Subject: Reception robot for our hire fleet

Hello,

We rent out greeting staff and displays to hotels, museums and trade fairs. We now want a robot host of our own: a slim, gold, human-like figure on wheels. It should turn its face to a guest, wave, shake hands, point the way, talk, and show information on a touch screen of at least 8 inches. We would take 30 a year.

It meets standing adults, so make it between 1.55 and 1.95 m tall. Parked with its arms down, it must fit a bay 500 mm wide and 400 mm deep. Two people load it into a van, so keep it under 55 kg. Each hand should carry 0.3 kg, such as a leaflet pack or a badge, at full stretch.

It works indoors on hard floors and must lead guests at 0.45 m/s or more. It has to drive on access ramps of 1 in 12 with both hands loaded, and stand still there if the power is cut. Many lobbies have stairs, and it must stop before them. Staff need an emergency stop, and one person must be able to wheel the robot away when its drives are off.

It runs at 24 V, averages 55 W and must last an 8-hour day. Our chargers give 29.4 V and 4 A through a 5.5 x 2.5 mm barrel plug.

Children will touch it. At the neck, shoulders and elbows, please either close the gaps or keep the usual 25 mm for a finger.

Our technician works with hex keys in a small workshop, and should be able to change the battery with the robot standing. We aim at a making cost of 12,000 euros each. How and where it is made is up to you.

Regards,
Operations, visitor services

The designer's answer:

**A tall figure on a small bay**

The bay and the slim figure set the hardest problem, which is tipping. I take a budget of 40 kg, then put steel low down. That brings my estimate to 46 kg (451 N), with the centre of mass 430 mm up and 5 mm ahead of the middle. Both need checking on the first robot.

The worst drive case is braking at 1 m/s² down a 1 in 12 ramp, with both hands loaded. It is like a tilt of 4.8° + 5.8° = 10.6°.

For one arm I estimate 0.62 kg at 0.20 m, 0.44 kg at 0.445 m, a 0.2 kg hand at 0.685 m and the load at 0.695 m. The shoulder needs 0.665 kg m × 9.81 = 6.5 N m, and the elbow about 2.2 N m.

**Main choices**

| Question | Chosen | Rejected, and why |
|---|---|---|
| Support at the hem | Six fixed 35 mm omni wheels | Castors with 20 mm trail need a 37.5 mm turning radius, and their contact can swing inward. Support moves in by 40 mm, and even with rigid drive wheels, tilt with loaded arms falls from 11.3° to about 6.5° |
| Shoulder swing | 5 N m servo with 2:1 gears | The same servo direct gives 5 of the 6.5 N m needed. The lift's strain wave servo would hold, but costs more and has no hollow shaft for the arm's lead |
| Finger drives | In the forearm, with tendons | In the palm, five 16 g servos would sit about 0.23 m further out and raise the elbow's load from 2.2 to 2.4 N m, of 2.5 rated |
| Large shells | Formed ABS sheet | Moulding tools are too dear for 30 a year; laid-up glass fibre takes more hand work |

**Wheels out to the hem, weight down low**

The front wheels touch 126 mm ahead of the middle, so the lever to the tipping edge is 121 mm. Upright, the robot tips at atan(121/430) = 15.7°. Two loaded arms move the centre of mass forward by 2 × 6.5/451 = 29 mm and raise it as much. With all wheels rigid that would leave atan(92/459) = 11.3°.

The base plate is 19.05 mm steel and the battery bed 25.4 mm steel. Both carry load, so no separate ballast is needed.

Eight rigid wheels would leave the drive wheels hanging at a ramp's foot. Each 125 mm drive wheel therefore sits on a swing arm with 10° of droop, about 12 mm at the tyre. A 1 in 12 ramp asks about 4 mm. A locked stop screw holds the arm on level floors, so the body doesn't rock. The spring is compressed from 108 to 64 mm and gives about 49 N.

With the drive's own weight, each wheel presses on the floor with about 80 N. Braking down the ramp with 42 N a wheel adds 42 × 45/69 = 27 N, as the swing arm's pivot lies 45 mm up and 69 mm behind the wheel's axis. Together they help to lift the robot's rear and cost 2 × 107 × 63/451 = 30 mm of lever. With loaded arms level, atan(62/459) = 7.7° is left, short of the 10.6° needed. With arms down it is atan(91/430) = 12°, so the arms stay down on ramps: the controller lets an arm rise only at a standstill, and blocks the wheels until it is down.

The 36:1 gearmotors turn the wheels at 3000/36 = 83 rpm, or 0.54 m/s. Spring-applied brakes of 0.04 N m would give 2 × 0.04 × 36/0.0625 = 46 N. The ramp pulls with 38 N. Cut off on its way down, the robot would roll on for 0.54²/(2 × 8/46) = 0.84 m. So the brakes have 0.06 N m: 69 N stop it in 0.22 m. That is like a tilt of atan(69/451) = 8.7°, against about 12° with arms down, but friction in the gears adds to it: a power cut at full speed has to be tested.

**One spine, with skins clamped to it**

A 50.8 mm square steel tube with a 2.4 mm wall rises from the welded deck. A 40 N push at the shoulder bends it by 46 N m; with a section modulus of about 6,650 mm³ that is 7 MPa. Strength doesn't ask for a thicker wall, which would add weight up high.

The tube carries the boards, computer, screen and shoulder beam. Long M4 screws pass through it from behind and draw the front and rear shells together, so no screws show in the trunk's front.

**What each joint needs and gets**

| Axis | Needed, N m | Rated, N m |
|---|---|---|
| Each drive wheel, braking down the ramp | 84 N × 0.0625/2 = 2.6 | 5.5 |
| Shoulder swing | 6.5 | 9.5 |
| Shoulder lift | 6.5 | 8 |
| Upper arm twist, elbow bent | 2.2 | 4 |
| Elbow | 2.2 | 2.5 |
| Wrist, load 25 mm off axis | 0.07 | 0.28 |
| Neck tilt, 1.2 kg head | about 0.5 | 1.2 |
| Neck pan | mostly friction and inertia | 2.2 |

Both shoulders and the neck share one geared cartridge: a hollow shaft in two 6805 bearings, 17 mm between centres. An arm raised sideways puts about 9.4 N m across it, or 550 N on a bearing. At the servo's 10.5 N m limit, the pinion's teeth carry 10.5/0.015 = 700 N. This calls for hardened steel. Spring pins in the gear stop each joint 5° past its range.

Lift, elbow and tilt servos sit in milled yokes, held at the horn on one side and by a 688 bearing on the other.

**Fingers pulled by tendons**

A spool winds the tendon at a radius of 5.05 mm, so 0.15 N m gives 30 N. At 4.2 mm from a finger pin that is 125 N mm, less up to 15 for the return spring. A straight 78 mm finger presses with about 1.4 N before friction. Four fingers give 5.6 N, against the load's 2.9 N.

**Stopping, seeing and power**

Four laser sensors under the knee watch the floor 274 mm ahead of the front wheels and 258 mm behind the rear ones. Stopping from 0.54 m/s at 1 m/s² takes 0.54²/2 = 0.15 m.

The stop button opens two relays in series. This cuts wheels and servos and lets the wheel brakes close, while the computer stays on. A held button on the rear panel frees the brakes for wheeling.

The 24 V, 20 Ah pack holds 480 Wh; the day needs 55 × 8 = 440 Wh. Leads run beside the column, through the hollow shafts and arm tubes, and loop behind the elbows. They don't show on the trunk.

**Thirty sets a year**

| Pieces | Material | Process, and what it asks |
|---|---|---|
| Base plate, bed, motor mounts, deck | S235 steel | Laser-cut, then milled or drilled |
| Column | S235 steel | Sawn tube, drilled and tapped, welded to the deck |
| Blocks, yokes, forearm links | 6061-T6 | Milled from bar |
| Flanges, shoulder brackets, wrist housings, neck drum | 6061-T6 | Turned |
| Shafts, gears, pinions of shoulders and neck | C45 steel | Turned; gear teeth hobbed and induction-hardened |
| Trays, head bracket | 5052-H32 | Laser-cut; the bracket is bent |
| Base cover, lobe caps, hips, chest, back | ABS | Vacuum-formed; halves must draw off their tools |
| Formers, sills, arch ribs | ABS | Filament-printed and glued to the shells |
| Head, waist, arm covers, elbow guards, hands | PA12 | Printed in nylon powder, without tools |
| Spools | Acetal | Turned and broached |

Motors, servos, bearings, wheels, battery, computer, 9.7 inch display, camera, sensors and the neck's foam ring are bought.

**Building it and getting back in**

1. Fit omni wheels, battery bed, post and drives to the base plate, then the springs and welded column. Set the stop screws on a level floor.
2. Lower the base cover over the column, slide in the battery and fit the three lobe caps.
3. Mount the electronics and shoulder beam.
4. Build arms and neck on the bench, then pin and screw them to the beam. Fit the head.
5. Close waist, hips and chest, fit the screen, then close the back.

For a battery change, one M5 screw frees the rear cap and two M4 screws free the pack. The robot stays standing.

**Check against the brief**

| Target | Verdict |
|---|---|
| Turn its face, wave, shake hands, point, talk | Neck, arms and two loudspeakers allow it; the software isn't part of the model. A handshake stays open: a pull at the hand, about 1 m up, tips it at (451 × 121 − 2 × 80 × 63)/1000 = 44 N or less, so it needs the support wheels described below |
| 1.55 to 1.95 m tall | Met: 1.746 m |
| Bay 500 × 400 mm | Met: about 473 × 350 mm, arms down and hung out for finger room. A pressure-sensing edge may add at most (400 − 350)/2 = 25 mm each at front and rear |
| Under 55 kg | Estimated 46 kg; to be weighed |
| 0.3 kg a hand at full stretch | Met by calculation; the elbow has only about 12% in hand. Grip to be tested |
| 0.45 m/s | Met: 0.54 m/s |
| 1 in 12 ramp, loaded | Met by calculation, as the wheels turn only with the loaded arms down: about 12° against 10.6° when braking downhill; to be tested. Arms level would miss it with 7.7° |
| Holding there without power | Met by calculation once stopped: 69 N against 38 N. Facing uphill, each tyre needs a grip of 19/(80 − 19 × 45/69) = 0.28, which polyurethane gives on dry floors; wet ones are to be tested |
| Stopping before stairs | 0.15 m plus reaction, within 0.258 m; to be tested |
| Emergency stop, wheeling by hand | The stop is met: a latching button cuts the drives through two relays. With the brakes freed, the push that turns the gearmotors has to be measured; it must stay well under the (451 × 121 − 2 × 80 × 63)/790 = 56 N that tips the robot at the panel. Wheeling is missed without a charged pack, which the release needs: how a pull from outside can free both brakes, which lie between the motors, has to be worked out |
| 8 hours at 55 W, 24 V | Met only by a new pack: 480 Wh against 440. Aged to the usual 80%, it gives 384 Wh, or 7 hours. A pack of 440/0.8 = 550 Wh, and room for it, have to be worked out; average draw to be tested |
| Charger plug | Met: 5.5 × 2.5 mm socket for 30 V and 5 A, against 29.4 V and 4 A |
| Screen of 8 inches or more | Met: 9.7 inches |
| Finger gaps | Missed in part. Under the chin 25 mm stays, and the shoulder slits are 7.4 mm, too narrow for an adult's finger but not for a small child's, which IEC 61032 tests with a 5.6 mm probe: a cover for them has to be worked out. Round the neck's drum, a foam ring closes a gap of 9.5 to 16.5 mm down to 0.5 mm. Arms hung 170 mm from the middle would leave 7 to 12 mm to the chest just below the shoulder; deeper shoulder brackets hang them at 188 mm, which leaves 7 + 18 = 25 mm or more. Bent to 110°, the elbow would leave about 12 mm between its covers. The controller stops it at 82°, where the upper cover's edge, 32.3 mm from the joint's axis, stands 32.3 × cos 46.6° + 4.2 = 26 mm off the forearm's. A hard stop there, which also holds without power, isn't in the model yet and must be added. A guard in the elbow's yoke fills the 12 mm under the servo to 3.5 mm. But the yoke's legs come within 30 × sin 82° + 12 × cos 82° − 12.7 = 19 mm of the upper cover's edge, so this cover must end 8 mm higher. At the shoulder, the collar's rim hangs √(33² + 44.5²) − 43.5 = 12 mm off the cap, and closes to 44.5 − 39 = 5.5 mm under the disc as the arm sinks. The disc turns 3 mm off the chest, which widens to about 24 mm at its front edge. How to close these two gaps has to be worked out |
| Battery change standing, hex keys | Met for the battery, and all screws take hex keys. Nuts and board spacers need a spanner, and the shoulder beam's spring pins a puller; is that acceptable? |
| 12,000 euros | Not costed: quotes have to be added up before release. Formed shells, tool-free printed parts and the geared shoulder serve it |

The weak spots follow from my choices:

- **Leaning:** at the shoulder, a forward push of (451 × 121 − 2 × 80 × 63)/1345 = 33 N tips it. Pushed backward, it starts to lean sooner but tips at about 41 N. Among guests that is too little, so this is missed: it must not be leaned on. Filling the bay would move the front wheels out by about 25 mm and reach only 38 N, so I keep the slim hem. Support wheels that slide out all round once it leaves the bay have to be worked out, with the laser sensors' spots moved out, their tolerance widened so that they don't take a ramp's head for a stair, and the drive wheels' droop raised to match: each 100 mm of reach adds (451 − 160) × 100/1345 = 22 N, and a leaning adult's push sets the reach. The model that follows has neither these wheels nor the pressure-sensing edge nor a hand release for the brakes nor the 550 Wh pack, and its shoulders and elbows still have open finger gaps. All five hold up the robot's release.
- **Sills:** square sills over about 3 mm need a threshold ramp.
- **Arms:** they have no brakes. After a stop, only the gearing would slow their fall, so their servos short the motor windings when unpowered; the fall has to be timed.
- **Contact:** there is no bumper, so a touch doesn't stop the robot: missed. A pressure-sensing edge round the hem and the slid-out support wheels, which stops the drive wheels, has to be worked out; its push while braking then has to be tested.

design.py (build123d, millimetres) builds the pieces and their assembly, and ends with product, the parts list, where each made piece names the folder of its shop programs. Part 1 of 5:

FILE: design.py
"""Gold humanoid reception robot. It faces -y; its left arm is at +x."""

import math
from bisect import bisect
from collections import defaultdict
from contextlib import contextmanager
from functools import cache
from itertools import accumulate

from build123d import *


# ---------------------------------------------------------------- the figure
# Rows are height, half width, front, back, and how full the section is (2 is an ellipse).
TORSO = [(440, 91, -75, 63, 2.2), (520, 92, -77, 64, 2.2), (600, 98, -82, 69, 2.2), (690, 112, -90, 78, 2.2), (780, 123, -96, 86, 2.2), (850, 117, -91, 81, 2.2),
         (912, 97, -79, 64, 2.2), (980, 93, -76, 60, 2.3), (1060, 100, -75, 60, 2.4), (1140, 109, -72, 64, 2.5), (1230, 121, -65, 69, 2.5), (1310, 130, -59, 70, 2.5),
         (1350, 130, -59, 68, 2.5), (1378, 121, -57, 63, 2.4), (1400, 102, -51, 55, 2.3), (1416, 74, -39, 44, 2.1), (1428, 34, -16, 22, 2)]
HEAD = [(1463, 12, -47, -28, 2), (1471, 26, -56, -8, 2), (1490, 41, -62, 22, 2), (1530, 52, -66, 41, 2.1), (1580, 59, -69, 52, 2.1), (1630, 61, -69, 58, 2.1),
        (1680, 56, -62, 55, 2.1), (1715, 44, -48, 43, 2), (1737, 27, -30, 25, 2), (1743, 16, -19, 14, 2), (1746, 5, -8, 2, 2)]
SHOULDER_CAP = [(-48, 38.5, -38, 33, 2.6), (-20, 38.5, -40, 35, 2.6), (5, 38.5, -40, 34, 2.6), (22, 35, -38, 28, 2.5), (34, 25, -32, 18, 2.3), (41, 12, -20, 5, 2), (43, 4, -12, -3, 2)]  # +y outward
COLLAR = [(-59.5, 32, -36, 36, 2.3), (-44.5, 33, -38, 38, 2.3)]
UPPER_COVER = [(-305, 27, -27, 27, 2), (-230, 28, -28, 28, 2), (-130, 30, -30, 30, 2), (-61, 30, -30, 30, 2)]
FORE_COVER = [(-264, 17.5, -17.5, 17.5, 2), (-190, 23.5, -23.5, 23.5, 2.3), (-130, 27.5, -27, 27, 2.3), (-60, 31.5, -30, 30, 2.3), (-14, 32, -30, 30, 2.3)]
PALM = [(-98, 33, -11, 11, 3), (-80, 34, -14, 14, 3), (-55, 33, -16, 15, 2.8), (-30, 27, -16, 15, 2.5), (-12, 19, -15, 15, 2.2), (0, 15, -15, 15, 2)]
# The base: height, the trunk's half width, front and back, then length and half width of the front lobes and of the rear lobe.
BASE = [(16, 150, 145, 112, 232, 104, 200, 72), (50, 148, 143, 110, 231, 102, 199, 70), (90, 144, 139, 107, 229, 99, 197, 68), (130, 138, 130, 103, 223, 91, 193, 65),
        (170, 131, 121, 98, 207, 83, 183, 62), (210, 123, 111, 92, 181, 75, 165, 59), (250, 115, 102, 86, 150, 68, 138, 56), (300, 107, 92, 78, 114, 61, 102, 51),
        (370, 98, 82, 70, 75, 52, 66, 44), (440, 91, 75, 63, 50, 42, 42, 36)]
LOBES = {"left": (117, 142), "right": (-117, 142), "rear": (0, 120)}  # bearing from +y, and the seam's distance at the floor
ARCH_LEAN, TUCK_FROM, TUCK = 0.1, 105, 0.0045  # the seams lean outward; below this height the lobes' toes curl under
HEM, KNEE, WAIST, RIBS = 16, 440, 912, 1036  # the lower edge and the seams
BIB = [(70, RIBS), (34, 926)]  # corners of the chest's lower edge
BIB_R, SEAM, SIDE_SEAM = 12, 1.5, 0.5
WALL, GLUE, COVER_WALL, HEAD_WALL = 3, 0.15, 2, 2.4
NOSE_R = 0.5  # a printed wall that is cut aslant ends in this round, and not in a feather edge
SCANNER_SLOT, SCANNER_Z = (114, 11.5), 58.5
VENT_Z, VENT_D, VENT_RINGS = 560, 2.5, ((0, 1), (11, 6), (22, 12), (33, 18), (44, 24))  # in front, above the knee: each ring's radius and holes
NECK_HOLE = (114, 100)
ARM_HOLE = 50  # behind the shoulder's disc
EYE_CORNERS, EYE_H = ((17, 1599), (47, 1611)), 10
PUPIL = 7.8  # an open hole in the middle of each eye, for the camera's lens
SCREEN, SCREEN_Y, SCREEN_Z, SCREEN_LEAN = (214, 180, 11), -80.5, 1212, 5
DISPLAY = (209, 167)  # outline of a 9.7 inch panel

# ---------------------------------------------------------------- axes
SHOULDER_Z, ARM_X, UPPER_ARM, FOREARM, TILT_Z = 1345, 188, 335, 275, 1500  # so far out, a hanging arm leaves 25 mm to the chest for a finger
SWING_POSE, LIFT_POSE, ELBOW_POSE, CURL = -1.5, 2.5, 17, 7
# The controller keeps the hands off the body: a hanging arm twists inward by 35 degrees at most.
# It lets an arm rise only at a standstill, and blocks the wheels until it is down.
SWING, LIFT, TWIST, ELBOW, WRIST, PAN, TILT = (-30, 120), (0, 80), (-60, 60), (0, 82), (-80, 80), (-60, 60), (-20, 20)  # from hanging straight
OVERRUN, STOP_PIN = 5, (4, 12)  # slotted spring pins ISO 8752 stop swing, pan and wrist this many degrees past their ranges
FINGER_BEND, THUMB_BEND, SPOOL_TURN = 80, 55, 1.4  # each joint; degrees of spool for a degree of one joint

# ---------------------------------------------------------------- chassis, all
PLATE_TOP, PLATE_T, PLATE_GRIP = 31.88, 19.05, 7.5  # the screws from below are sunk, and grip this much of it
PLATE_Z = PLATE_TOP - PLATE_T
PLATE_R, PLATE_BREAK = 2, 0.4  # its corners, and the chamfer round both faces and on the holes' mouths underneath
PLATE_SIDE, PLATE_NOSE, PLATE_TAIL, PLATE_SPINE, DROOP_EDGE = 120, (52, -138), 166, 61.8, -23
FRONT_HORN, SIDE_HORN = (-141, -114), [(122, -3), (178, -3)]  # they reach into the front lobes, and carry their caps; the front one ends in an omni wheel
FLANK_END, FLANK_EDGE, REAR_HORN = 50, [(98, 83), (70, 100)], 127
CAN_RELIEF = (25, (-83, -52), 3.5, 7)  # a pocket under each motor, for its droop: inner wall, front and back, depth, corners
CLAMP_D, CLAMP_HOLES = 8.5, [(s * x, y) for x, y in ((40, -124), (56, 101)) for s in (-1, 1)]  # they hold the plate on the mill
# Six omni wheels and the drive wheels span the outline that the robot tips about. They are small and stand 2 mm inside the hem, so that they touch the floor far out.
IDLER_D, IDLER_W, IDLER_ROOM, IDLER_GAP, IDLER_AXLE = 35, 19, 20, 2.5, 8  # the room is the shoulder screw's length
IDLER_BOSS, IDLER_HUB, IDLER_ROLLER = 12, 21, (9, 3.5)  # the rollers' diameter, and the round at their ends
IDLERS = {"front": (98, -126), "flank": (113, 38), "tail": (22, 142)}  # the plate's edge that holds it, and its y
SHOULDER_SCREWS = {8: (6, 11, 13, 5.5, 4), 12: (10, 16, 18, 8, 6)}  # ISO 7379: thread and its length, head and its height, key
WHEEL_D, WHEEL_W, WHEEL_Y, TRACK = 125, 32, -63, 280
GEARBOX, GEARBOX_PCD, GEARBOX_DROP, GEARBOX_PILOT, MOTOR, BRAKE = 80, 94, 15, 34, (70, 82), (40, 16)  # 80 mm parallel-shaft gearhead, four M5
MOUNT_T = 9.53
MOTOR_X = PLATE_SIDE - MOUNT_T
HUB_Z, HUB_L, AXLE_D, KEY_Z = TRACK / 2 - WHEEL_W / 2 - MOTOR_X, 26, 10, 26  # DIN 6885 key 3 x 3 x 16
# Each motor mount is a swing arm. The robot's weight holds it on its stop screw; where the omni wheels ride up a ramp, a spring of 50 N keeps the wheel down.
# The springs lean the robot backward, so they are no stronger than grip asks: it stays on all wheels under 27 N on the screen.
PIVOT_Y, PIVOT_Z, PIVOT_D, PIVOT_L, PIVOT_BUSH, DROOP = 6, 45, 12, 50, (14, 12, 20, 1), 10  # the bush's outside, length, flange and its thickness; degrees
PIVOT_EYE, STOP_SCREW, STOP_Y, STOP_Z, STOP_FINGER = 21, 60, -90, 148, 14
SPRING_SEAT, SPRING_PEG, SPRING_POCKET = 128, (15, 9, 9), (23, 2)  # the peg's root, tip and height
WHEEL_SPRING = (1.8, 22, 11.5, 108)  # wire, outside, active coils, free length
PILLAR, PILLAR_Y, PILLAR_PITCH, PILLAR_FOOT = (47.625, 38.1), -2, 26, -11
PILLAR_X = MOTOR_X - PIVOT_BUSH[3] - PILLAR[0] / 2
SCANNER_Y, SCANNER_PITCH = -103, 28
# The cliff sensors look down aslant from under the knee. Their spots lie outside the wheels' tracks and 255 mm or more beyond the wheels; a stop takes under 200.
CLIFFS, CLIFF_Z = {"front": (142, (200, -400)), "rear": (42, (200, 400))}, 422  # bearing from +y where the beam leaves the cover, and its spot on the floor
CLIFF, CLIFF_BEAM, CLIFF_BACK, CLIFF_SOCKET = (12, 24), 8, 16, (18, 14)  # barrel; the beam's hole, and the lens's distance behind the skin; the socket's outside and depth
KNEE_RING = (KNEE - 26, KNEE + 8)
SONAR, SONAR_Z, SONARS = (16, 18), 330, (-45, 0, 45)  # bearings from +y
BATTERY, BATTERY_BACK, BATTERY_LUG, BATTERY_PLUGS = (80, 146, 108), 122, (12, 44), (22, 85)  # the lug's screws: pitch and height
# The base is narrow for its height, so the battery's bed is solid steel: its weight lies low, and balances the drives.
BED_T, BED_CHANNEL, BED_THREAD, BED_SCREWS = 25.4, 4, 15, [(-62, 45), (62, 45)]
BED_OUTLINE = [(50, -28), (50, 20), (86, 20), (86, 64), (48, 88), (48, 106), (12, 106), (12, BATTERY_BACK)]
BATTERY_Y, BATTERY_Z = BATTERY_BACK - BATTERY[1] / 2, PLATE_TOP + BED_T - BED_CHANNEL
POST_D, POST_THREAD, POST_Y = 19.05, 18, -66
DECK_Z, DECK_T, DECK_OUTLINE = 190, 9.53, [(24, -80), (44, -32), (88, -32), (106, -100), (123, -100), (130, -76), (130, -45), (112, -15), (112, 19), (40, 57)]
COLUMN, COLUMN_WALL, COLUMN_R, COLUMN_BACK, COLUMN_TOP = 50.8, 2.4, 6, 24, 1306  # a thin wall keeps the centre of mass low
COLUMN_Y, COLUMN_FRONT, COLUMN_FOOT = COLUMN_BACK - COLUMN / 2, COLUMN_BACK - COLUMN, DECK_Z + DECK_T
GUSSET = (28, 55, 4.76)
SILL_H, SILLS = 12, {"front": (180, 124, 0, 130, 42, 24), "left": (32, 106, 24, 113, 32, 18)}  # bearing, inner face, middle along the wall, line of screws, length, pitch
REAR_SILL, DOOR_SCREW = (48, 10), (4, 25)  # width, and ledge on the plate; its screw's grip and height
ARCH_RIB, FOOT_H, FOOT_WEB = 9, 12, 55
FEET, FOOT_SCREW = {"left": (71, (133, 115)), "rear": (45, (112, 112))}, (7, 6.5)  # where a cap's two feet begin, across and along its lobe; their screws lie this far in
CAP_LIFT = (8, 3)  # a front cap comes off this far outward and upward first, to lift its foot over the omni wheel

# ---------------------------------------------------------------- on the column, all
TIE_X, TIE_L, TIE_GRIP = 14, 70, 6  # the shells' M4 screws pass through the column
COLUMN_SCREW = 3  # tapped in its wall, which is as thick as their nut of ISO 4032
STRAPS, STRAP = (440, 940, 1030), (4.8, 1.3, 6.2)  # cable ties: heights; width, thickness, and room for cables at each side
FORMERS, FORMER_T, FORMER_W, WAIST_TIE = {"Skirt": 476, "Hip": 874, "Rib": 1068, "Chest": 1278}, 12, 12, 981
TIE_SEAT = COLUMN_FRONT - TIE_GRIP + TIE_L
DRIVER, DRIVER_Z, CONVERTER, CONVERTER_Z, JUNCTION, JUNCTION_Z, EAR = (45, 72, 22), 315, (46, 64, 22), 540, (40, 40, 16), 310, 7
TRAY_T, TRAY_W, TRAY_SPAN, TRAY_SCREWS = 3.04, 116, (524, 826), (532, 655, 700, 819)
POWER_TRAY, POWER_TRAY_SCREWS = (104, 152), 70
BOARD_T, STANDOFF, BOARD_EDGE = 1.6, 8, 4
BOARDS = {"Power board": (100, 130, 675), "Controller board": (100, 100, 592)}  # width, height, and height above the floor
PORTS = {"Power board": {"battery": (-1, 47), "servos": (-1, -18), "left wheel": (-1, -45), "switch": (1, 48), "converter": (1, 32), "stop": (1, 15), "link": (1, -16), "right wheel": (1, -45)},
         "Controller board": {"right wheel": (-1, -34), "link": (-1, -16), "right arm": (-1, 12), "neck": (-1, 32),
                              "servos": (1, -34), "left arm": (1, -16), "left wheel": (1, 12), "sensors": (1, 31)}}  # edge, and place along it
FUSES = {"main": (-17.6, 55.75), "servos": (-21.4, -14.75), "left wheel": (-21.4, -36.75), "right wheel": (21.4, -52.25)}  # the pegs of the power board's ATO holders
USB_X = 19
HOST, HOST_Z, VESA = (100, 100, 32), 762, 75  # VESA MIS-D, M4
PANEL, PANEL_R, PANEL_Z, PANEL_T, PANEL_LEG, PANEL_PITCH = (98, 64, 62), 8, 790, 3, 25, 33
STOP_HOLE, SWITCH_HOLE, SOCKET_HOLE, RELEASE_HOLE, RELEASE_Y = 22.3, 23, 12.2, 16.2, 12  # the brake release lies above the charge socket
RELEASE_BARREL, RELEASE_NUT, RELEASE_PANEL, RELEASE_TRAVEL = 16, 18, 2, 2.5
SPEAKER_X, SPEAKER_Z, SPEAKER_CUT, SPEAKER_PITCH, SPEAKER_PLATE = 55, 1140, 48, 42, (168, 60)
GRILLE_D, GRILLE_RINGS, DUCT = 5, ((0, 1), (9, 6), (18, 12)), (46, 51)
SCREEN_MOUNT, SCREEN_WINDOW, WINDOW_R, SCREEN_TIE, SCREEN_PORT = 98, 108, 9, 18, 50
BEAM_T, BEAM_BOLTS, NUT_PLATE = 6.35, ((-11, 11), (1262, 1296)), (38, 52, 9.53)
BEAM_OUTLINE = [(74, -95), (96, -62), (109, -40), (109, 24), (98, 35), (40, 49)]  # about the shoulders' axis
BEAM_WINDOWS = [(70.5, 83.5, -55, 22), (-83.5, -70.5, -55, 22), (-58, 23, 6.5, 19)]  # for the gears

# ---------------------------------------------------------------- servos and their yokes, all
SERVOS = {"large": (96, 34, 42), "lift": (52, 52, 46), "elbow": (90, 28, 34), "mid": (48, 28, 34)}  # length, width, height along the output
SIDE_HOLES, LIFT_SOCKET = {"large": (0, 26), "lift": (-20, 20), "elbow": (0, 24), "mid": (0, 24)}, LIFT[1] / 2  # along the case; the lead leaves in the middle of the lift's range
HORN_D, HORN_H, HORN_PCD, HORN_PILOT, SERVO_THREAD, TAIL_HOLES = 24, 3, 16, 8, 6.5, (10, 13.5)
BUS_PLUG, DOWEL, DOWEL_DEPTH = (5, 10), 3, 7  # the plug passes a bore of 12; slotted spring pins ISO 8752
HORN_PIN, HORN_PIN_PROUD, YOKE_SHIFT = 8, 2.4, 2.7  # dowels ISO 2338 stay in the yoke; with its screws out, it shifts them out of the horn and comes away
HORN_PIN_SEAT, HORN_PIN_HOLE = 2.98, 3.03  # they are pressed into the yoke, and slide into the horn
TWIST_SERVO, TWIST_HORN = (42, 50), (26, 5)
MICRO, MICRO_HOLES, MICRO_TAIL_HOLES = (23, 12, 25), (13, (-4, -21)), (-8, -17)
MICRO_SPLINE, SPLINE_ROOT, SPLINE_TEETH, SPLINE_DEPTH = 4.8, 4.3, 21, 2.7  # the 21-tooth spline of micro servos
YOKE_W, YOKE_LEG, YOKE_BAR, YOKE_R, YOKE_EDGE, YOKE_PCD, YOKE_WAY, YOKE_LIP = 25.4, 6, 7, 6, 8, 19, 12, 13.5
YOKES = {"Shoulder": ("lift", 50), "Elbow": ("elbow", 26), "Neck": ("mid", 70)}  # servo, and reach from the axis to the crossbar
BEARINGS = {"6805": (25, 37, 7, 28.8), "688": (8, 16, 5, 10.6), "6800": (10, 19, 5, 12.9)}  # bore, outside, width, inner ring
BORE_FIT, SLIDE_FIT = -0.01, -0.01  # N7 seats; the shafts are g6, and slide into the inner rings once the outer ones are pressed
IDLER_HEAD, BUSH_WALL, BUSH_COLLAR, BUSHES = (10.5, 1), 0.7, (13.2, 1), {"Shoulder": 5, "Neck": 12, "Bracket": 4}

# ---------------------------------------------------------------- geared shaft of shoulders and neck, all
BLOCK_X, NECK_Z, BLOCK_L, BLOCK_R, BLOCK_LIP = 83, 1364, 31, COLUMN_BACK, 33
BLOCK_SCREWS, BLOCK_THREAD, BEARING_SEATS = ((-19, 19), (7, 21)), 7, (2, 19)
CIRCLIP_Z, CIRCLIP_T, CIRCLIP_W, CIRCLIP_GROOVE = 26, 1.5, 3.25, (39, 1.6)  # a spiral ring, in the groove of DIN 472 for 37
SPACER_COLLAR, SHAFT_END = (36.4, 4), 0.3  # the shaft stops short of the gear, whose hub clamps the inner rings
SHAFT_NECK, SHAFT_BORE, FLANGE_D, FLANGE_Z, FLANGE_T, FLANGE_PCD, SHAFT_PILOT, PILOT_DEPTH = 28.5, 12, 46, 52, 5, 37, 18, 2.5
MODULE, GEAR_TEETH, PINION_TEETH, GEAR_FACE, GEAR_PCD, GEAR_THREAD = 1.25, 48, 24, (-9, -1), 18.5, 8
GEAR_CENTRES = MODULE * (GEAR_TEETH + PINION_TEETH) / 2
PIN_WAY_R, PIN_WAY, PIN_SWEEP = 22.5, (4.76, 3.5), SWING[1] - SWING[0] + 2 * OVERRUN  # the gear's stop pin runs in this groove of the block: radius, width and depth, degrees

# ---------------------------------------------------------------- arm
DISC_D, DISC_X, DISC_PLATE, DISC_SKIRT = 78, (-55, -26), 11, 2  # from the arm's centre; toward the chest the disc is hollow round its boss
CAP_SCREWS, CAP_R, CAP_PLAY, CAP_SLOT, DISC_GRIP = ((8, 31), (28.5, -15)), 43.5, 0.7, (5, -4), 5
CAP_RIBS = (((24, 40), (DISC_X[1], -17)), ((9, 13), (28, 40)))  # across and outward: under its sides, and under its outer flap
CAP_SLIT_TOP = 12
CAP_LAND, CAP_HEM = ((20, 3), (17.5, CAP_SLIT_TOP)), -27.5  # beside the slits and between the flap's ribs, the wall is cut back to a land of 1 mm
COLLAR_SCREW = 17
TUBE_D, TUBE_WALL, LINK_FLANGE, SPIGOT, LINK_BORE, TUBE_SCREW = 25.4, 1.6, (42, 6), (22.05, 20), 12, 12
TWIST_TOP = -YOKES["Shoulder"][1] - YOKE_BAR
TUBE_TOP = TWIST_TOP - TWIST_HORN[1] - TWIST_SERVO[1] - LINK_FLANGE[1]
TUBE_L = TUBE_TOP + UPPER_ARM - SERVOS["elbow"][0] + SERVOS["elbow"][1] / 2 - LINK_FLANGE[1]
UPPER_RIBS = [(TUBE_TOP - TUBE_SCREW, 19), (TUBE_TOP - TUBE_L + TUBE_SCREW, 19)]  # height, and its screws' distance from the middle
FORE_RIBS, RIB_T, COVER_SEAT, COVER_PLAY = [(-38.1, 22), (-217.6, 15.5)], 10, 6, 0.1
COVER_HOLE, COVER_HEAD_SEAT = 3.6, 6.1  # ISO 273 coarse for M3, as the printed halves differ in length
SCOOP, UPPER_SCOOP = ((-4, -14), (-31, -56)), ((-12, -305), (-28, -284))  # both covers' fronts are cut back, so that the closed elbow leaves 26 mm between them
LINK_TOP, LINK_BLOCK, LINK_WEB, LINK_RELIEF, LINK_FOOT = -YOKES["Elbow"][1] - YOKE_BAR, 7, (8, 15), (11, -189), (-200, -206)
ELBOW_GUARD = (13.5, -17.5)  # half width, and its top, which the servo's corners pass by 1 mm
SPOOL_Z, SPOOL_PITCH, SPOOL, SPOOL_SPAN, SPLINE_TOP, ANCHOR_D = -58, 24, (13, 9.5), (1, 7), 4, 0.9
GUIDE_T, EYE_DROP, EYE_Y, EYE_LUG, COLLECTOR_X = 4, 11, -11.5, 6, -2  # the tendon guide
COVER_PEG, WRIST_SERVO_HOLE, WRIST_SPREAD = (3.3, 4), 2.2, 0.05  # the wrist gears stand this much apart, so that the play in the servo's close holes can't jam them
HUB, HUB_AT, HUB_PITCH = (20, 44, 6), -92, 36
WRIST_MODULE, SLEEVE_TEETH, WRIST_PINION_TEETH, WRIST_SERVO_Z = 0.5, 34, 17, -188.5
SLEEVE_GEAR, SLEEVE_SHOULDER, SLEEVE_BORE, SLEEVE_END, SLEEVE_FLAT, SLEEVE_FLAT_W = (-195, -190), 12.5, 6.5, -FOREARM - 4, 4.5, 6
HOUSING_D, HOUSING_SPAN, HOUSING_FLANGE, HOUSING_PCD, HOUSING_BORE = 22, (-256, -204), (33, 4), 27, 16.5
WRIST_FLANGE, WRIST_BORE, PALM_SCREW = (30, 8), 10.03, 11
WRIST_PIN_R, WRIST_PIN_PROUD, HOUSING_SKIRT = 10.3, 6, (19.2, 7.5)  # the flange's stop pin meets the edges of the housing's half skirt: bore and length

# ---------------------------------------------------------------- hand: +y is its back, and the left thumb is at +x
FINGER_W, FINGER_T, FINGER_R, LONG_SEGMENT, SHORT_SEGMENT = 14, 13, 3, 34, 23
FINGERTIP = [(-6.8, FINGER_W, FINGER_T, FINGER_R), (-13, 13.4, 12, 4), (-18, 11, 9.4, 4), (-21, 5, 4, 1.8)]
FORK_GAP, TONGUE_W, KNUCKLE, PIN_D, CHANNEL = 9, 8.4, 6.8, 4, (4.8, -4.5, 3)  # the channel takes tendon and spring legs
LIP_R, LIP_AT, TENDON_AT = 4, 10.3, 9  # the channel's floor is rounded off from this far before each pin, and the tendon leaves it here
SPRING_WIRE, SPRING_COIL, SPRING_W, SPRING_LEG, TENDON_Y = 0.5, 5.5, 4.4, 10, -4.2
KNOT_WALL, KNOT_HOLE, KNOT_Y = 2, 1, -3.4  # the tendon passes this wall in the fingertip and is knotted behind it
KNUCKLE_Z, FINGER_PITCH = -105, 16
KNUCKLE_PIN = 3 * FINGER_PITCH + FINGER_W  # one pin carries the four fingers
THUMB_AT, THUMB_WAY, THUMB_BACK = (22, -20, -44), (0.5, -0.55, -0.65), (1, 0, 0.3)
DIGITS = {"thumb": [SHORT_SEGMENT], "middle": [LONG_SEGMENT, SHORT_SEGMENT], "ring": [LONG_SEGMENT, SHORT_SEGMENT], "index": [LONG_SEGMENT, SHORT_SEGMENT], "little": [SHORT_SEGMENT, SHORT_SEGMENT]}
PALM_FRAME, BACK_SPAN, HAND_SCREW = (-7, 5), (-95, -10), (14, 9, -66)
PAD_OUTLINE = [(-40, -92), (40, -92), (40, -58), (8, -58), (2, -22), (-40, -22)]
TENDON_ROOM = [(7, -12), (9, -40), (27, -58), (28, -88)]

# ---------------------------------------------------------------- neck and head
DRUM_D, DRUM_SKIRT, DRUM_WALL, DRUM_PLAY = 74, 13, 2.5, 0.5  # the play is to the foam ring round it
DRUM_Z = NECK_Z + FLANGE_Z
DRUM_TOP = TILT_Z - YOKES["Neck"][1] - YOKE_BAR - DRUM_Z
DRUM_PCD, WELL_SCREW, WELL_THREAD = 25, (13, 20), 6
FINGER_GAP, CHIN_Y, CHIN_SPAN = 25, -27, (-47, -35)  # ISO 13854's gap for a finger stays round the chin's edge, which lies here from the tilt axis at full nod
HEAD_FOOT = TILT_Z + SERVOS["mid"][0] - SERVOS["mid"][1] / 2
BRACKET_T, BRACKET_Y, BRACKET_H, BRACKET_W, BRACKET_ENDS, BRACKET_WAY = 3.04, -18, 166, (44, 64), (15, 28), 14
SKULL_SEAT = 5
HEAD_SCREWS, CAMERA_Z, CAMERA_PITCH, CAMERA_LENS = ((-26, 26), (1570, 1655)), 1605, 44, (7, 29)
MIC, MIC_Y, MIC_PITCH, MIC_PORTS, SOUND_TUBE, DRIVER_WAY = (42, 8), 18, 30, 32, (2.5, 6), 6

# ---------------------------------------------------------------- screws
PITCH = {2: 0.4, 2.5: 0.45, 3: 0.5, 4: 0.7, 5: 0.8, 6: 1.0, 8: 1.25, 10: 1.5}
CORE = {2: 1.6, 2.5: 2.05, 3: 2.5, 4: 3.3, 5: 4.2, 6: 5.0, 8: 6.8, 10: 8.5}
CLEAR = {2: 2.4, 2.5: 2.9, 3: 3.4, 4: 4.5, 5: 5.5, 6: 6.6, 8: 9}
CAP_HEAD = {2: (3.8, 1.5), 2.5: (4.5, 2), 3: (5.5, 2.5), 4: (7, 3), 5: (8.5, 4), 6: (10, 5), 8: (13, 6)}  # ISO 4762: across, key
BUTTON_HEAD = {3: (5.7, 1.65, 2), 4: (7.6, 2.2, 2.5), 5: (9.5, 2.75, 3)}  # ISO 7380: across, high, key
INSERT_L = {3: 4, 4: 8, 5: 8}
HEAD_SEAT, TIE_HOLE = 6, 8  # counterbores for M3 and M4 heads
SUNK = {3: 6.5, 5: 9.5, 8: 14}  # counterbores in the base

X, Y, Z = Vector(1, 0, 0), Vector(0, 1, 0), Vector(0, 0, 1)
FAR = 500


# ================================================================ modelling helpers

def both(size):
    return -size, size


def grid(xs, ys, zs):
    """Every point with these coordinates."""
    xs, ys, zs = (v if isinstance(v, (tuple, list)) else [v] for v in (xs, ys, zs))
    return [Vector(x, y, z) for z in zs for y in ys for x in xs]


def four(circle, z=0):
    """Four holes on a bolt circle, between the axes."""
    return grid(both(circle / math.sqrt(8)), both(circle / math.sqrt(8)), z)


def spot(frame, point):
    return (frame * Pos(*point)).position


def heading(frame, way):
    return spot(frame, way) - frame.position


def facing(origin, way):
    return Location(Plane(origin=origin, z_dir=way))


def mirrored(half):
    """An outline from its right half."""
    return half + [(-x, y) for x, y in half[::-1]]


def block(x=both(FAR), y=both(FAR), z=(-FAR, 4 * FAR)):
    (x0, x1), (y0, y1), (z0, z1) = sorted(x), sorted(y), sorted(z)
    return Solid.make_box(x1 - x0, y1 - y0, z1 - z0, Plane((x0, y0, z0)))


def rod(d, start, way, length):
    return Solid.make_cylinder(d / 2, length, Plane(origin=start, z_dir=way))


def cut(*solids):
    add(list(solids), mode=Mode.SUBTRACT)


def keep(solid):
    add(solid, mode=Mode.INTERSECT)


def holes(d, points, way, depth):
    cut(*[rod(d, p, way, depth) for p in points])


def tapped(m, points, way, depth):
    """Blind threads, drilled three pitches deeper."""
    holes(m, points, way, depth)
    holes(CORE[m], points, way, depth + 3 * PITCH[m])


def insert_seats(m, points, way):
    holes(m + 1, points, way, INSERT_L[m])
    holes(m + 0.5, points, way, INSERT_L[m] + 2)


def contour(*corners):
    """Points (diameter, z) of a turned outline; a third number chamfers that corner."""
    points = []
    for k, (d, z, *size) in enumerate(corners):
        ways = [Vector((other[0] - d) / 2, other[1] - z).normalized() for other in (corners[k - 1], corners[(k + 1) % len(corners)])]
        points += [(d + 2 * size[0] * way.X, z + size[0] * way.Y) for way in ways] if size else [(d, z)]
    return points


def turned(points):
    return Face(Wire.make_polygon([(d / 2, 0, z) for d, z in points]))


def teeth(module, count):
    """A 20 degree involute gear with a tooth on +x and a backlash of 0.05 module."""
    pitch = module * count / 2
    base, root, tip = pitch * math.cos(math.radians(20)), pitch - 1.25 * module, pitch + module

    def involute(r):
        return math.sqrt(max((r / base) ** 2 - 1, 0)) - math.acos(min(base / r, 1))

    def flank(r, side, k):
        turn = 2 * math.pi * k / count + side * ((math.pi / 2 - 0.05) / count + involute(pitch) - involute(r))
        return Vector(r * math.cos(turn), r * math.sin(turn))

    edges, radii = [], [root + (tip - root) * k / 5 for k in range(6)]
    for k in range(count):
        edges += [Edge.make_spline([flank(r, -1, k) for r in radii]), Edge.make_line(flank(tip, -1, k), flank(tip, 1, k)),
                  Edge.make_spline([flank(r, 1, k) for r in radii[::-1]]), Edge.make_line(flank(root, 1, k), flank(root, -1, k + 1))]
    return Face(Wire(edges))


def serration(play):
    """Section of a micro servo's output."""
    return [((MICRO_SPLINE, SPLINE_ROOT)[k % 2] + play) / 2 * X.rotate(Axis.Z, 180 * k / SPLINE_TEETH) for k in range(2 * SPLINE_TEETH)]


def mesh_angle(bearing, gear_turn, gear_teeth, pinion_teeth):
    """How a pinion at this bearing from its gear is turned to mesh."""
    return bearing + 180 + 180 / pinion_teeth + (bearing - gear_turn) * gear_teeth / pinion_teeth


# ================================================================ the skin

def blend(rows, z):
    """The row at any height, on curves that never overshoot the given ones."""
    def rate(j):
        return [(v - u) / (rows[j + 1][0] - rows[j][0]) for u, v in zip(rows[j][1:], rows[j + 1][1:])]

    def slope(j):
        return rate(min(j, len(rows) - 2)) if j in (0, len(rows) - 1) else [2 * p * q / (p + q) if p * q > 0 else 0 for p, q in zip(rate(j - 1), rate(j))]

    k = min(max(bisect([row[0] for row in rows], z) - 1, 0), len(rows) - 2)
    step = rows[k + 1][0] - rows[k][0]
    t = (z - rows[k][0]) / step
    return [(1 + 2 * t) * (1 - t) ** 2 * a + t * (1 - t) ** 2 * step * p + t * t * (3 - 2 * t) * b + t * t * (t - 1) * step * q
            for a, b, p, q in zip(rows[k][1:], rows[k + 1][1:], slope(k), slope(k + 1))]


def radius(u, v, a, b, n):
    return (abs(u / a) ** n + abs(v / b) ** n) ** (-1 / n)


def oval(rows, widest=None):
    """The surface through rows, as a function of bearing and height; it is widest halfway from front to back, or at this y."""
    def surface(turn, z):
        a, front, back, n = blend(rows, z)
        mid, u, v = (front + back) / 2 if widest is None else widest, a * math.sin(turn), (back - front) / 2 * math.cos(turn)
        r = radius(u, v, a, back - mid if v > 0 else mid - front, n)
        return Vector(u * r, mid + v * r, z)
    return surface


def lobed(turn, z):
    """The base: a trunk and three lobes that flow into each other."""
    a, front, back, *sizes = blend(BASE, z)
    u, v = math.sin(turn), math.cos(turn)
    radii = [radius(u, v, a, back if v > 0 else front, 2.2)]
    for bearing, _ in LOBES.values():
        long, wide = sizes[:2] if bearing else sizes[2:]
        off = turn - math.radians(bearing)
        radii.append(radius(math.cos(off), math.sin(off), long if math.cos(off) > 0 else wide, wide, 2.5))
    r = sum(v ** 14 for v in radii) ** (1 / 14)
    return Vector(u * r, v * r, z)


def tucked(turn, z):
    """The base with its toes curled under."""
    point = lobed(turn, z)
    for bearing, arch in LOBES.values():
        way = Y.rotate(Axis.Z, -bearing)
        point -= way * (TUCK * (max(TUCK_FROM - z, 0) / (TUCK_FROM - HEM) * max(point.dot(way) - arch - ARCH_LEAN * z, 0)) ** 2)
    return point


def skin(surface, z0, z1, wall=0.0, rows=24, around=40):
    """A solid lofted through even sections of a surface, or the room inside its wall."""
    fine = [z0 + (z1 - z0) * k / 200 for k in range(201)]
    run = [0, *accumulate(max((surface(t, b) - surface(t, a)).length for t in (0, 1.6, 2, math.pi)) for a, b in zip(fine, fine[1:]))]
    wires = []
    for k in range(rows):
        along = run[-1] * k / (rows - 1)
        i = min(bisect(run, along) - 1, 199)
        z, ring = fine[i] + (fine[i + 1] - fine[i]) * (along - run[i]) / (run[i + 1] - run[i]), []
        for t in (2 * math.pi * j / around for j in range(around)):
            outward = (surface(t, z + 0.2) - surface(t, z - 0.2)).cross(surface(t + 0.01, z) - surface(t - 0.01, z)).normalized()
            ring.append(surface(t, z) - outward * wall)
        if k in (0, rows - 1):
            ring = [Vector(p.X, p.Y, sum(q.Z for q in ring) / around) for p in ring]
        wires.append(Wire([Edge.make_spline(ring, periodic=True, parameters=list(range(around + 1)))]))
    return Solid.make_loft(wires)


def limb(rows, wall=0.0, past=0, count=10):
    return skin(oval(rows), rows[0][0] - past, rows[-1][0] + past, wall, count, 24)


@cache
def bell(wall=0.0):
    return skin(lobed, HEM - 12, KNEE + 20, wall, 24, 60)


@cache
def toes(wall=0.0):
    return skin(tucked, HEM - 6, 290, wall, 18, 72)


@cache
def hips(wall=0.0):
    return skin(oval(TORSO, 0), KNEE - 20, WAIST + 20, wall)


@cache
def trunk(wall=0.0):
    return skin(oval(TORSO, 0), WAIST - 20, TORSO[-1][0], wall, 30)


@cache
def head(wall=0.0):
    return skin(oval(HEAD), HEAD[0][0], HEAD[-1][0], wall, 30, 32)


def lobe_frame(lobe):
    return Rot(Z=-LOBES[lobe][0])


def arch_plane(lobe, past=0.0):
    return Plane(lobe_frame(lobe) * Location(Plane((0, LOBES[lobe][1] + past, 0), -X, (0, 1, -ARCH_LEAN))))


def beyond(plane):
    return Location(plane) * block(z=(0, FAR))


def bib_outline(grown):
    """The chest seen from the front, down to its bib."""
    with BuildSketch() as outline:
        Polygon(*mirrored([BIB[1], BIB[0], (FAR / 2, RIBS), (FAR / 2, TILT_Z)]), align=None)
        fillet([v for v in outline.vertices() if abs(v.X) <= BIB[0][0]], BIB_R)
        offset(amount=grown)
    return outline.sketch


# ================================================================ where things lie

FRONT = Location(Plane((0, COLUMN_FRONT, 0), X, -Y))  # the column's faces; y is the height above the floor
REAR = Location(Plane((0, COLUMN_BACK, 0), -X, Y))
BEAM = Location(Plane((0, COLUMN_BACK + BEAM_T, SHOULDER_Z), X, -Y))
SCREEN_FACE = Pos(0, SCREEN_Y, SCREEN_Z) * Rot(X=90 - SCREEN_LEAN)
ACROSS = Location(Plane((0, 0, 0), Y, X))  # a servo with its output to +x and its tail up
SEATS = {side: Location(Plane((s * BLOCK_X, 0, SHOULDER_Z), -s * Z, s * X)) for side, s in (("left", 1), ("right", -1))} | {"neck": Pos(0, 0, NECK_Z)}
GEAR_SERVOS = {"left": ("large", 1, 1), "right": ("large", -1, -1), "neck": ("mid", -1, 1)}  # size, side of the gear, way of its tail


def gear_servo(seat):
    """Where the servo that drives a geared shaft lies from its bearing block."""
    size, side, tail = GEAR_SERVOS[seat]
    y = BLOCK_R - SERVOS[size][1] / 2
    return Pos(side * math.sqrt(GEAR_CENTRES ** 2 - y ** 2), y, GEAR_FACE[0] - HORN_H - SERVOS[size][2] / 2) * Rot(Z=-90 * tail)


def side_holes(size, side):
    _, wide, high = SERVOS[size]
    return grid(side * wide / 2, SIDE_HOLES[size], both(high / 2 - 6))


def side_dowels(size, side):
    _, wide, high = SERVOS[size]
    return grid(side * wide / 2, sum(SIDE_HOLES[size]) / 2, both(high / 2 - 6))


def block_dowels():
    return grid(BLOCK_SCREWS[0], BLOCK_R, sum(BLOCK_SCREWS[1]) / 2)


def two(circle, z=0):
    """Two pins on a bolt circle, between its four screws."""
    return grid(both(circle / 2), 0, z)


def gear_pins(seat):
    """The gear's stop pins meet the ends of the block's groove: a shoulder has one, the neck two."""
    low, high = {"left": (-SWING[1], -SWING[0]), "right": SWING, "neck": PAN}[seat]
    turns = {-PIN_SWEEP / 2 - (low - OVERRUN), PIN_SWEEP / 2 - (high + OVERRUN)}
    return [Vector(0, -PIN_WAY_R, GEAR_FACE[0]).rotate(Axis.Z, turn) for turn in sorted(turns)]


def gear_pin_holes():
    return [p for seat in SEATS for p in gear_pins(seat)]


def tail_holes(size):
    return grid(both(TAIL_HOLES[0]), SERVOS[size][0] - SERVOS[size][1] / 2, both(TAIL_HOLES[1]))


def sill_screws(sill):
    bearing, _, middle, line, _, pitch = SILLS[sill]
    return [spot(Rot(Z=-bearing), p) for p in grid((middle - pitch / 2, middle + pitch / 2), line, 0)]


def foot_screws():
    across, starts = FEET["left"]
    return [spot(lobe_frame("left"), (x, along + FOOT_SCREW[1], 0)) for x, along in zip(both(across + FOOT_SCREW[0]), starts)]


def and_mirror(points):
    return points + [Vector(-p.X, p.Y, p.Z) for p in points]


def pillar_holes(z):
    """In the foot they pass in front of the pivot."""
    return grid(both(PILLAR_PITCH / 2), 0 if z else PILLAR_FOOT, z)


def upright_screws(top):
    """Where post and pillars are screwed to the deck, or to the base plate."""
    return [Vector(0, POST_Y)] + and_mirror([Vector(p.X + PILLAR_X, p.Y + PILLAR_Y) for p in pillar_holes(top)])


def spring_axes(z):
    return grid(both(PLATE_SIDE - MOUNT_T / 2), WHEEL_Y, z)


def stop_axes(z):
    return grid(both(PLATE_SIDE - MOUNT_T / 2), STOP_Y, z)


def plate_holes():
    """What is screwed to the base plate from below: thread and places."""
    return {"sills": (5, sill_screws("front") + and_mirror(sill_screws("left"))),
            "lobe caps": (5, and_mirror(foot_screws())),
            "uprights": (8, upright_screws(0)),
            "bed": (8, [Vector(*p) for p in BED_SCREWS]),
            "scanner": (3, grid(both(SCANNER_PITCH / 2), SCANNER_Y, 0))}


def idler_seat(name, s):
    """Where an omni wheel's shoulder screw sits on the plate's edge; z looks outward."""
    x, y = IDLERS[name]
    return facing((s * x, y, IDLER_D / 2), s * X)


def sonar_seat(bearing):
    turn = math.radians(bearing)
    return facing(lobed(turn, SONAR_Z), (lobed(turn, SONAR_Z + 1) - lobed(turn, SONAR_Z - 1)).cross(lobed(turn + 0.02, SONAR_Z) - lobed(turn - 0.02, SONAR_Z)))


def cliff_seat(end, s):
    """Where a cliff sensor's beam leaves the base cover; z looks along it."""
    bearing, (x, y) = CLIFFS[end]
    start = lobed(math.radians(s * bearing), CLIFF_Z)
    return facing(start, Vector(s * x, y) - start)


def cliff_seats():
    return [cliff_seat(end, s) for end in CLIFFS for s in both(1)]


def battery_screws(y):
    return grid(both(BATTERY_LUG[0] / 2), y, BATTERY_LUG[1])


def ear_holes(box):
    return grid(0, both(box[1] / 2 + EAR), 0)


def column_holes():
    """Holes from the column's foot: for the shells' ties through both walls, for the beam in the rear wall, and threads by the way they are drilled."""
    def at(x, y, heights):
        return grid(x, y, [z - COLUMN_FOOT for z in heights])

    half = COLUMN / 2
    through = at(both(TIE_X), -half, [*FORMERS.values(), WAIST_TIE, SCREEN_Z - SCREEN_TIE, SCREEN_Z + SCREEN_TIE])
    pairs = ((JUNCTION_Z, ear_holes(JUNCTION)[1].Y), (CONVERTER_Z, ear_holes(CONVERTER)[1].Y), (BOARDS["Power board"][2], POWER_TRAY_SCREWS), (PANEL_Z, PANEL_LEG), (SPEAKER_Z, SPEAKER_PITCH / 2))
    behind = [z + y for z, apart in pairs for y in both(apart)]
    sides = [(-s * X, at(s * half, 0, [DRIVER_Z + p.Y for p in ear_holes(DRIVER)])) for s in both(1)]
    return through, at(BEAM_BOLTS[0], half, BEAM_BOLTS[1]), [(Y, at(0, -half, TRAY_SCREWS)), (-Y, at(0, half, behind)), *sides]


def board_holes(board):
    wide, high, _ = BOARDS[board]
    return grid(both(wide / 2 - BOARD_EDGE), (BOARD_EDGE - high / 2, 0, high / 2 - BOARD_EDGE), 0)


def rosette(x, z, rings):
    return [Vector(x, 0, z) + (r * X).rotate(Axis.Y, 360 * k / count) for r, count in rings for k in range(count)]


def grille_holes():
    return [p for x in both(SPEAKER_X) for p in rosette(x, SPEAKER_Z, GRILLE_RINGS)]


def vent_holes():
    return rosette(0, VENT_Z, VENT_RINGS)


def pupils():
    return grid(both((EYE_CORNERS[0][0] + EYE_CORNERS[1][0]) / 2), 0, CAMERA_Z)


def beam_holes():
    """Clearance holes in the shoulder beam by what they hold, as it stands in the robot."""
    return {"blocks": (4, [spot(seat, p) for seat in SEATS.values() for p in grid(BLOCK_SCREWS[0], BLOCK_R, BLOCK_SCREWS[1])]),
            **{seat: (3, [spot(SEATS[seat] * gear_servo(seat), p) for p in side_holes(size, -tail)]) for seat, (size, _, tail) in GEAR_SERVOS.items()},
            "column": (6, grid(BEAM_BOLTS[0], COLUMN_BACK, BEAM_BOLTS[1])), "shells": (4, grid(both(TIE_X), COLUMN_BACK, FORMERS["Chest"]))}


def beam_dowels():
    """Two pins in each block and each servo hold the gears' centres."""
    return {seat: [[spot(SEATS[seat], p) for p in block_dowels()], [spot(SEATS[seat] * gear_servo(seat), p) for p in side_dowels(size, -tail)]] for seat, (size, _, tail) in GEAR_SERVOS.items()}


def on_beam(points):
    return [Vector(p.X, p.Z - SHOULDER_Z, 0) for p in points]


def finger_servo(k):
    """The finger servos lie flat on the forearm link, with their spools to right and left in turn."""
    side = 1 if k % 2 else -1
    return Location(Plane((side * MICRO[2] / 2, LINK_WEB[0] - MICRO[1] / 2, SPOOL_Z - k * SPOOL_PITCH), side * Y, side * X))


def tendon_eye(k):
    """Where a tendon passes the guide, under its spool."""
    spool = spot(finger_servo(k), (0, 0, sum(SPOOL_SPAN) / 2))
    return Vector(spool.X, EYE_Y, spool.Z - EYE_DROP)


def collector():
    """The eye that leads the tendons past the wrist servo."""
    return Vector(COLLECTOR_X, EYE_Y, tendon_eye(len(DIGITS) - 1).Z)


def finger_screws(y):
    return [Vector(p.X, y, p.Z) for k in range(len(DIGITS)) for p in (spot(finger_servo(k), q) for q in grid(0, *MICRO_HOLES))]


def wrist_servo():
    y = LINK_WEB[0] - MICRO[0] + MICRO[1] / 2
    return Location(Plane((math.sqrt((WRIST_MODULE * (SLEEVE_TEETH + WRIST_PINION_TEETH) / 2 + WRIST_SPREAD) ** 2 - y ** 2), y, WRIST_SERVO_Z), -X, -Z))


def link_holes():
    """On the forearm link's web: M2 threads, and clearance for the wrist servo's screws."""
    threads = finger_screws(0) + grid(0, 0, [HUB_AT + z for z in both(HUB_PITCH / 2)])
    clear = [spot(wrist_servo(), p) for p in grid(0, 0, MICRO_TAIL_HOLES)]
    return [[Vector(p.X, LINK_WEB[0], p.Z) for p in points] for points in (threads, clear)]

def knuckles(s):
    """The first joint of each digit; s is 1 on the left hand and -1 on the right."""
    way, back = (Vector(s * v[0], v[1], v[2]) for v in (THUMB_WAY, THUMB_BACK))
    thumb = Location(Plane((s * THUMB_AT[0], *THUMB_AT[1:]), way.cross(back), -way))
    return {"thumb": thumb} | {name: Pos(s * (1.5 - k) * FINGER_PITCH, 0, KNUCKLE_Z) for k, name in enumerate(("index", "middle", "ring", "little"))}


# ================================================================ chassis and column

def plate_outline():
    """The right half, from nose to tail, with bays for the omni wheels and the drive."""
    (front, _), (flank, flank_y), (tail, tail_y) = IDLERS.values()
    bay, horn = IDLER_D / 2 + IDLER_GAP, tail + IDLER_ROOM + IDLER_GAP
    return [PLATE_NOSE, *[(front, y) for y in FRONT_HORN], (PLATE_SPINE, FRONT_HORN[1]),
            (PLATE_SPINE, DROOP_EDGE), (SIDE_HORN[0][0], DROOP_EDGE), *SIDE_HORN, (SIDE_HORN[1][0] - 20, flank_y - bay), (flank, flank_y - bay), (flank, FLANK_END),
            *FLANK_EDGE, (horn + 10, REAR_HORN), (horn, REAR_HORN), (horn, tail_y - bay), (tail, tail_y - bay), (tail, PLATE_TAIL)]


def plate_edge_threads():
    """Blind threads in the plate's edge: size, place, way in, depth."""
    m, long = SHOULDER_SCREWS[IDLER_AXLE][:2]
    return [(m, idler_seat(name, s).position - PLATE_Z * Z, -s * X, long + 2) for name in IDLERS for s in both(1)] + [(5, Vector(0, PLATE_TAIL, DOOR_SCREW[1] - PLATE_Z), -Y, 10)]


def can_reliefs():
    inner, (front, back), _, corner = CAN_RELIEF
    with BuildSketch(Plane.XY.offset(PLATE_T)) as pockets:
        with Locations(*grid(both(PLATE_SPINE), (front + back) / 2, 0)):
            RectangleRounded(2 * (PLATE_SPINE - inner), back - front, corner)
    return pockets.sketch


def plate_plan():
    with BuildSketch() as plan:
        Polygon(*mirrored(plate_outline()), align=None)
        fillet(plan.vertices(), PLATE_R)
    return plan.sketch


@cache
def make_base_plate():
    with BuildPart() as plate:
        extrude(plate_plan(), PLATE_T)
        chamfer(plate.edges().filter_by(Plane.XY), PLATE_BREAK)
        for m, points in plate_holes().values():
            holes(CLEAR[m], points, Z, PLATE_T)
            holes(SUNK[m], points, Z, PLATE_T - PLATE_GRIP)
        holes(CLAMP_D, CLAMP_HOLES, Z, PLATE_T)
        chamfer([mouth.edge() for mouth in plate.faces().sort_by(Axis.Z)[0].inner_wires()], PLATE_BREAK)
        extrude(can_reliefs(), -CAN_RELIEF[2], mode=Mode.SUBTRACT)
        for m, point, way, depth in plate_edge_threads():
            tapped(m, [point], way, depth)
    return plate.part


def gearbox_holes():
    return [p + GEARBOX_DROP * Y for p in four(GEARBOX_PCD)]


MOUNT_PIVOT = Vector(PIVOT_Y - WHEEL_Y, PIVOT_Z - WHEEL_D / 2)


@cache
def make_motor_mount():
    """Its lower edge meets the base plate when the wheel has dropped. On top, a tapered peg centres the spring, and a finger bears on the stop screw."""
    drop = (PIVOT_Z - PLATE_TOP) * math.cos(math.radians(DROOP)) - (PIVOT_Y - DROOP_EDGE - PLATE_BREAK) * math.sin(math.radians(DROOP))
    half, foot, top, seat, (root, tip, peg) = GEARBOX / 2 + 2, MOUNT_PIVOT.Y - drop, GEARBOX_DROP + GEARBOX / 2 + 2, SPRING_SEAT - WHEEL_D / 2, SPRING_PEG
    with BuildPart() as mount:
        with BuildSketch() as face:
            Polygon((-half, foot), (MOUNT_PIVOT.X, foot), (MOUNT_PIVOT.X, MOUNT_PIVOT.Y + PIVOT_EYE / 2), (half, GEARBOX_DROP), (half, top), (-half, top), align=None)
            fillet([v for v in face.vertices() if abs(v.X) < half + 1], 8)
            with Locations(MOUNT_PIVOT):
                Circle(PIVOT_EYE / 2)
            Rectangle(2 * (WHEEL_Y - STOP_Y), seat, align=(Align.CENTER, Align.MIN))
            Polygon(*mirrored([(root / 2, seat), (tip / 2, seat + peg)]), align=None)
            with Locations((STOP_Y - WHEEL_Y, 0)):
                Rectangle(STOP_FINGER, STOP_Z - WHEEL_D / 2, align=(Align.CENTER, Align.MIN))
            Circle(GEARBOX_PILOT / 2 + 0.15, mode=Mode.SUBTRACT)
        extrude(amount=MOUNT_T)
        holes(CLEAR[5], gearbox_holes(), Z, MOUNT_T)
        holes(SHOULDER_SCREWS[PIVOT_D][0], [MOUNT_PIVOT], Z, MOUNT_T)
    return mount.part


@cache
def make_wheel_spring():
    wire, d = WHEEL_SPRING[:2]
    return ring(d - 2 * wire, d, 0, DECK_Z + SPRING_POCKET[1] - SPRING_SEAT)


def bent_channel(web, low, high, ends, t):
    """Side view of a sheet bent twice the same way at a radius of its thickness: the web's outer face, the flanges' outer faces and their ends."""
    with BuildSketch(Plane.YZ) as side:
        with Locations((web + FAR / 2, (low + high) / 2)):
            RectangleRounded(FAR, high - low, 2 * t)
            RectangleRounded(FAR - 2 * t, high - low - 2 * t, t, mode=Mode.SUBTRACT)
        for end, align in zip(ends, (Align.MAX, Align.MIN)):
            with Locations((end, (low + high) / 2)):
                Rectangle(2 * FAR, FAR, align=(Align.MIN, align), mode=Mode.SUBTRACT)
    return side.sketch


def bed_channel():
    """The battery slides in it from behind."""
    with BuildSketch(Plane.XY.offset(BED_T)) as channel:
        with Locations((0, BATTERY_Y + 10)):
            RectangleRounded(BATTERY[0] + 1, BATTERY[1] + 21, 6.5)
    return channel.sketch


@cache
def make_battery_bed():
    with BuildPart() as bed:
        with BuildSketch() as plan:
            Polygon(*mirrored(BED_OUTLINE), align=None)
            fillet(plan.vertices(), 2)
        extrude(amount=BED_T)
        extrude(bed_channel(), -BED_CHANNEL, mode=Mode.SUBTRACT)
        tapped(8, BED_SCREWS, Z, BED_THREAD)
        tapped(4, [p - PLATE_TOP * Z for p in battery_screws(BATTERY_BACK)], -Y, 10)
    return bed.part


def post_profile():
    return contour((0, 0), (POST_D, 0, 0.5), (POST_D, DECK_Z - PLATE_TOP, 0.5), (0, DECK_Z - PLATE_TOP))


@cache
def make_post():
    with BuildPart() as post:
        revolve(turned(post_profile()), Axis.Z)
        tapped(8, [(0, 0, 0)], Z, POST_THREAD)
        tapped(8, [(0, 0, DECK_Z - PLATE_TOP)], -Z, POST_THREAD)
    return post.part


PILLAR_BORE = Vector(-PILLAR[0] / 2, PIVOT_Y - PILLAR_Y, PIVOT_Z - PLATE_TOP)


@cache
def make_pillar():
    with BuildPart() as pillar:
        with BuildSketch():
            Rectangle(*PILLAR)
        extrude(amount=DECK_Z - PLATE_TOP)
        tapped(8, pillar_holes(0), Z, POST_THREAD)
        tapped(8, pillar_holes(DECK_Z - PLATE_TOP), -Z, POST_THREAD)
        holes(PIVOT_BUSH[0], [PILLAR_BORE], X, PILLAR[0])
    return pillar.part


@cache
def make_deck():
    with BuildPart() as deck:
        with BuildSketch() as plan:
            Polygon(*mirrored(DECK_OUTLINE), align=None)
            fillet(plan.vertices(), 6)
        extrude(amount=DECK_T)
        holes(CLEAR[8], upright_screws(DECK_Z), Z, DECK_T)
        holes(SPRING_POCKET[0], spring_axes(0), Z, SPRING_POCKET[1])
        holes(8, stop_axes(0), Z, DECK_T)
    return deck.part


@cache
def make_column():
    through, beam, threads = column_holes()
    with BuildPart() as column:
        with BuildSketch():
            RectangleRounded(COLUMN, COLUMN, COLUMN_R)
            RectangleRounded(COLUMN - 2 * COLUMN_WALL, COLUMN - 2 * COLUMN_WALL, COLUMN_R - COLUMN_WALL, mode=Mode.SUBTRACT)
        extrude(amount=COLUMN_TOP - COLUMN_FOOT)
        holes(CLEAR[4], through, Y, COLUMN)
        holes(CLEAR[6], beam, -Y, COLUMN_WALL)
        for way, points in threads:
            holes(COLUMN_SCREW, points, way, COLUMN_WALL)
    return column.part


def nut_plate_holes():
    """The beam's threads, and the ways for the chest's ties."""
    return grid(BEAM_BOLTS[0], [z - FORMERS["Chest"] for z in BEAM_BOLTS[1]], 0), grid(both(TIE_X), 0, 0)


@cache
def make_nut_plate():
    """Lies inside the column, so that the beam's screws clamp its rear wall and don't crush the tube."""
    threads, ways = nut_plate_holes()
    with BuildPart() as plate:
        with BuildSketch():
            RectangleRounded(*NUT_PLATE[:2], 3)
        extrude(amount=NUT_PLATE[2])
        holes(6, threads, Z, NUT_PLATE[2])
        holes(CLEAR[5], ways, Z, NUT_PLATE[2])
    return plate.part


@cache
def make_gusset():
    wide, high, t = GUSSET
    with BuildPart() as gusset:
        with BuildSketch():
            Polygon((6, 0), (wide, 0), (wide, 6), (6, high), (0, high), (0, 6), align=None)  # its corner clears the column's weld
        extrude(amount=t)
    return gusset.part


@cache
def make_tray():
    with BuildPart() as tray:
        with BuildSketch():
            with Locations((0, sum(TRAY_SPAN) / 2)):
                RectangleRounded(TRAY_W, TRAY_SPAN[1] - TRAY_SPAN[0], 8)
        extrude(amount=TRAY_T)
        holes(CLEAR[COLUMN_SCREW], grid(0, TRAY_SCREWS, 0), Z, TRAY_T)
        holes(CLEAR[4], grid(both(VESA / 2), [HOST_Z + y for y in both(VESA / 2)], 0), Z, TRAY_T)
        holes(3, [p + BOARDS["Controller board"][2] * Y for p in board_holes("Controller board")], Z, TRAY_T)
    return tray.part


@cache
def make_power_tray():
    with BuildPart() as tray:
        with BuildSketch():
            RectangleRounded(*POWER_TRAY, 8)
        extrude(amount=TRAY_T)
        holes(CLEAR[COLUMN_SCREW], grid(0, both(POWER_TRAY_SCREWS), 0), Z, TRAY_T)
        holes(3, board_holes("Power board"), Z, TRAY_T)
    return tray.part


def bare_board(board, peg_d, pegs):
    with BuildPart() as laminate:
        with BuildSketch():
            Rectangle(*BOARDS[board][:2])
        extrude(amount=BOARD_T)
        holes(3.2, board_holes(board), Z, BOARD_T)
        holes(peg_d, pegs, Z, BOARD_T)
    return laminate.part


@cache
def make_power_board():
    return bare_board("Power board", 2.4, FUSES.values())


@cache
def make_controller_board():
    plugs, edge = [PORTS["Controller board"][name] for name in ("right arm", "neck", "left arm")], BOARDS["Controller board"][0] / 2
    return bare_board("Controller board", 3, [(side * (edge - 4.58), y) for side, y in plugs])  # Micro-Fit 3.0 pegs
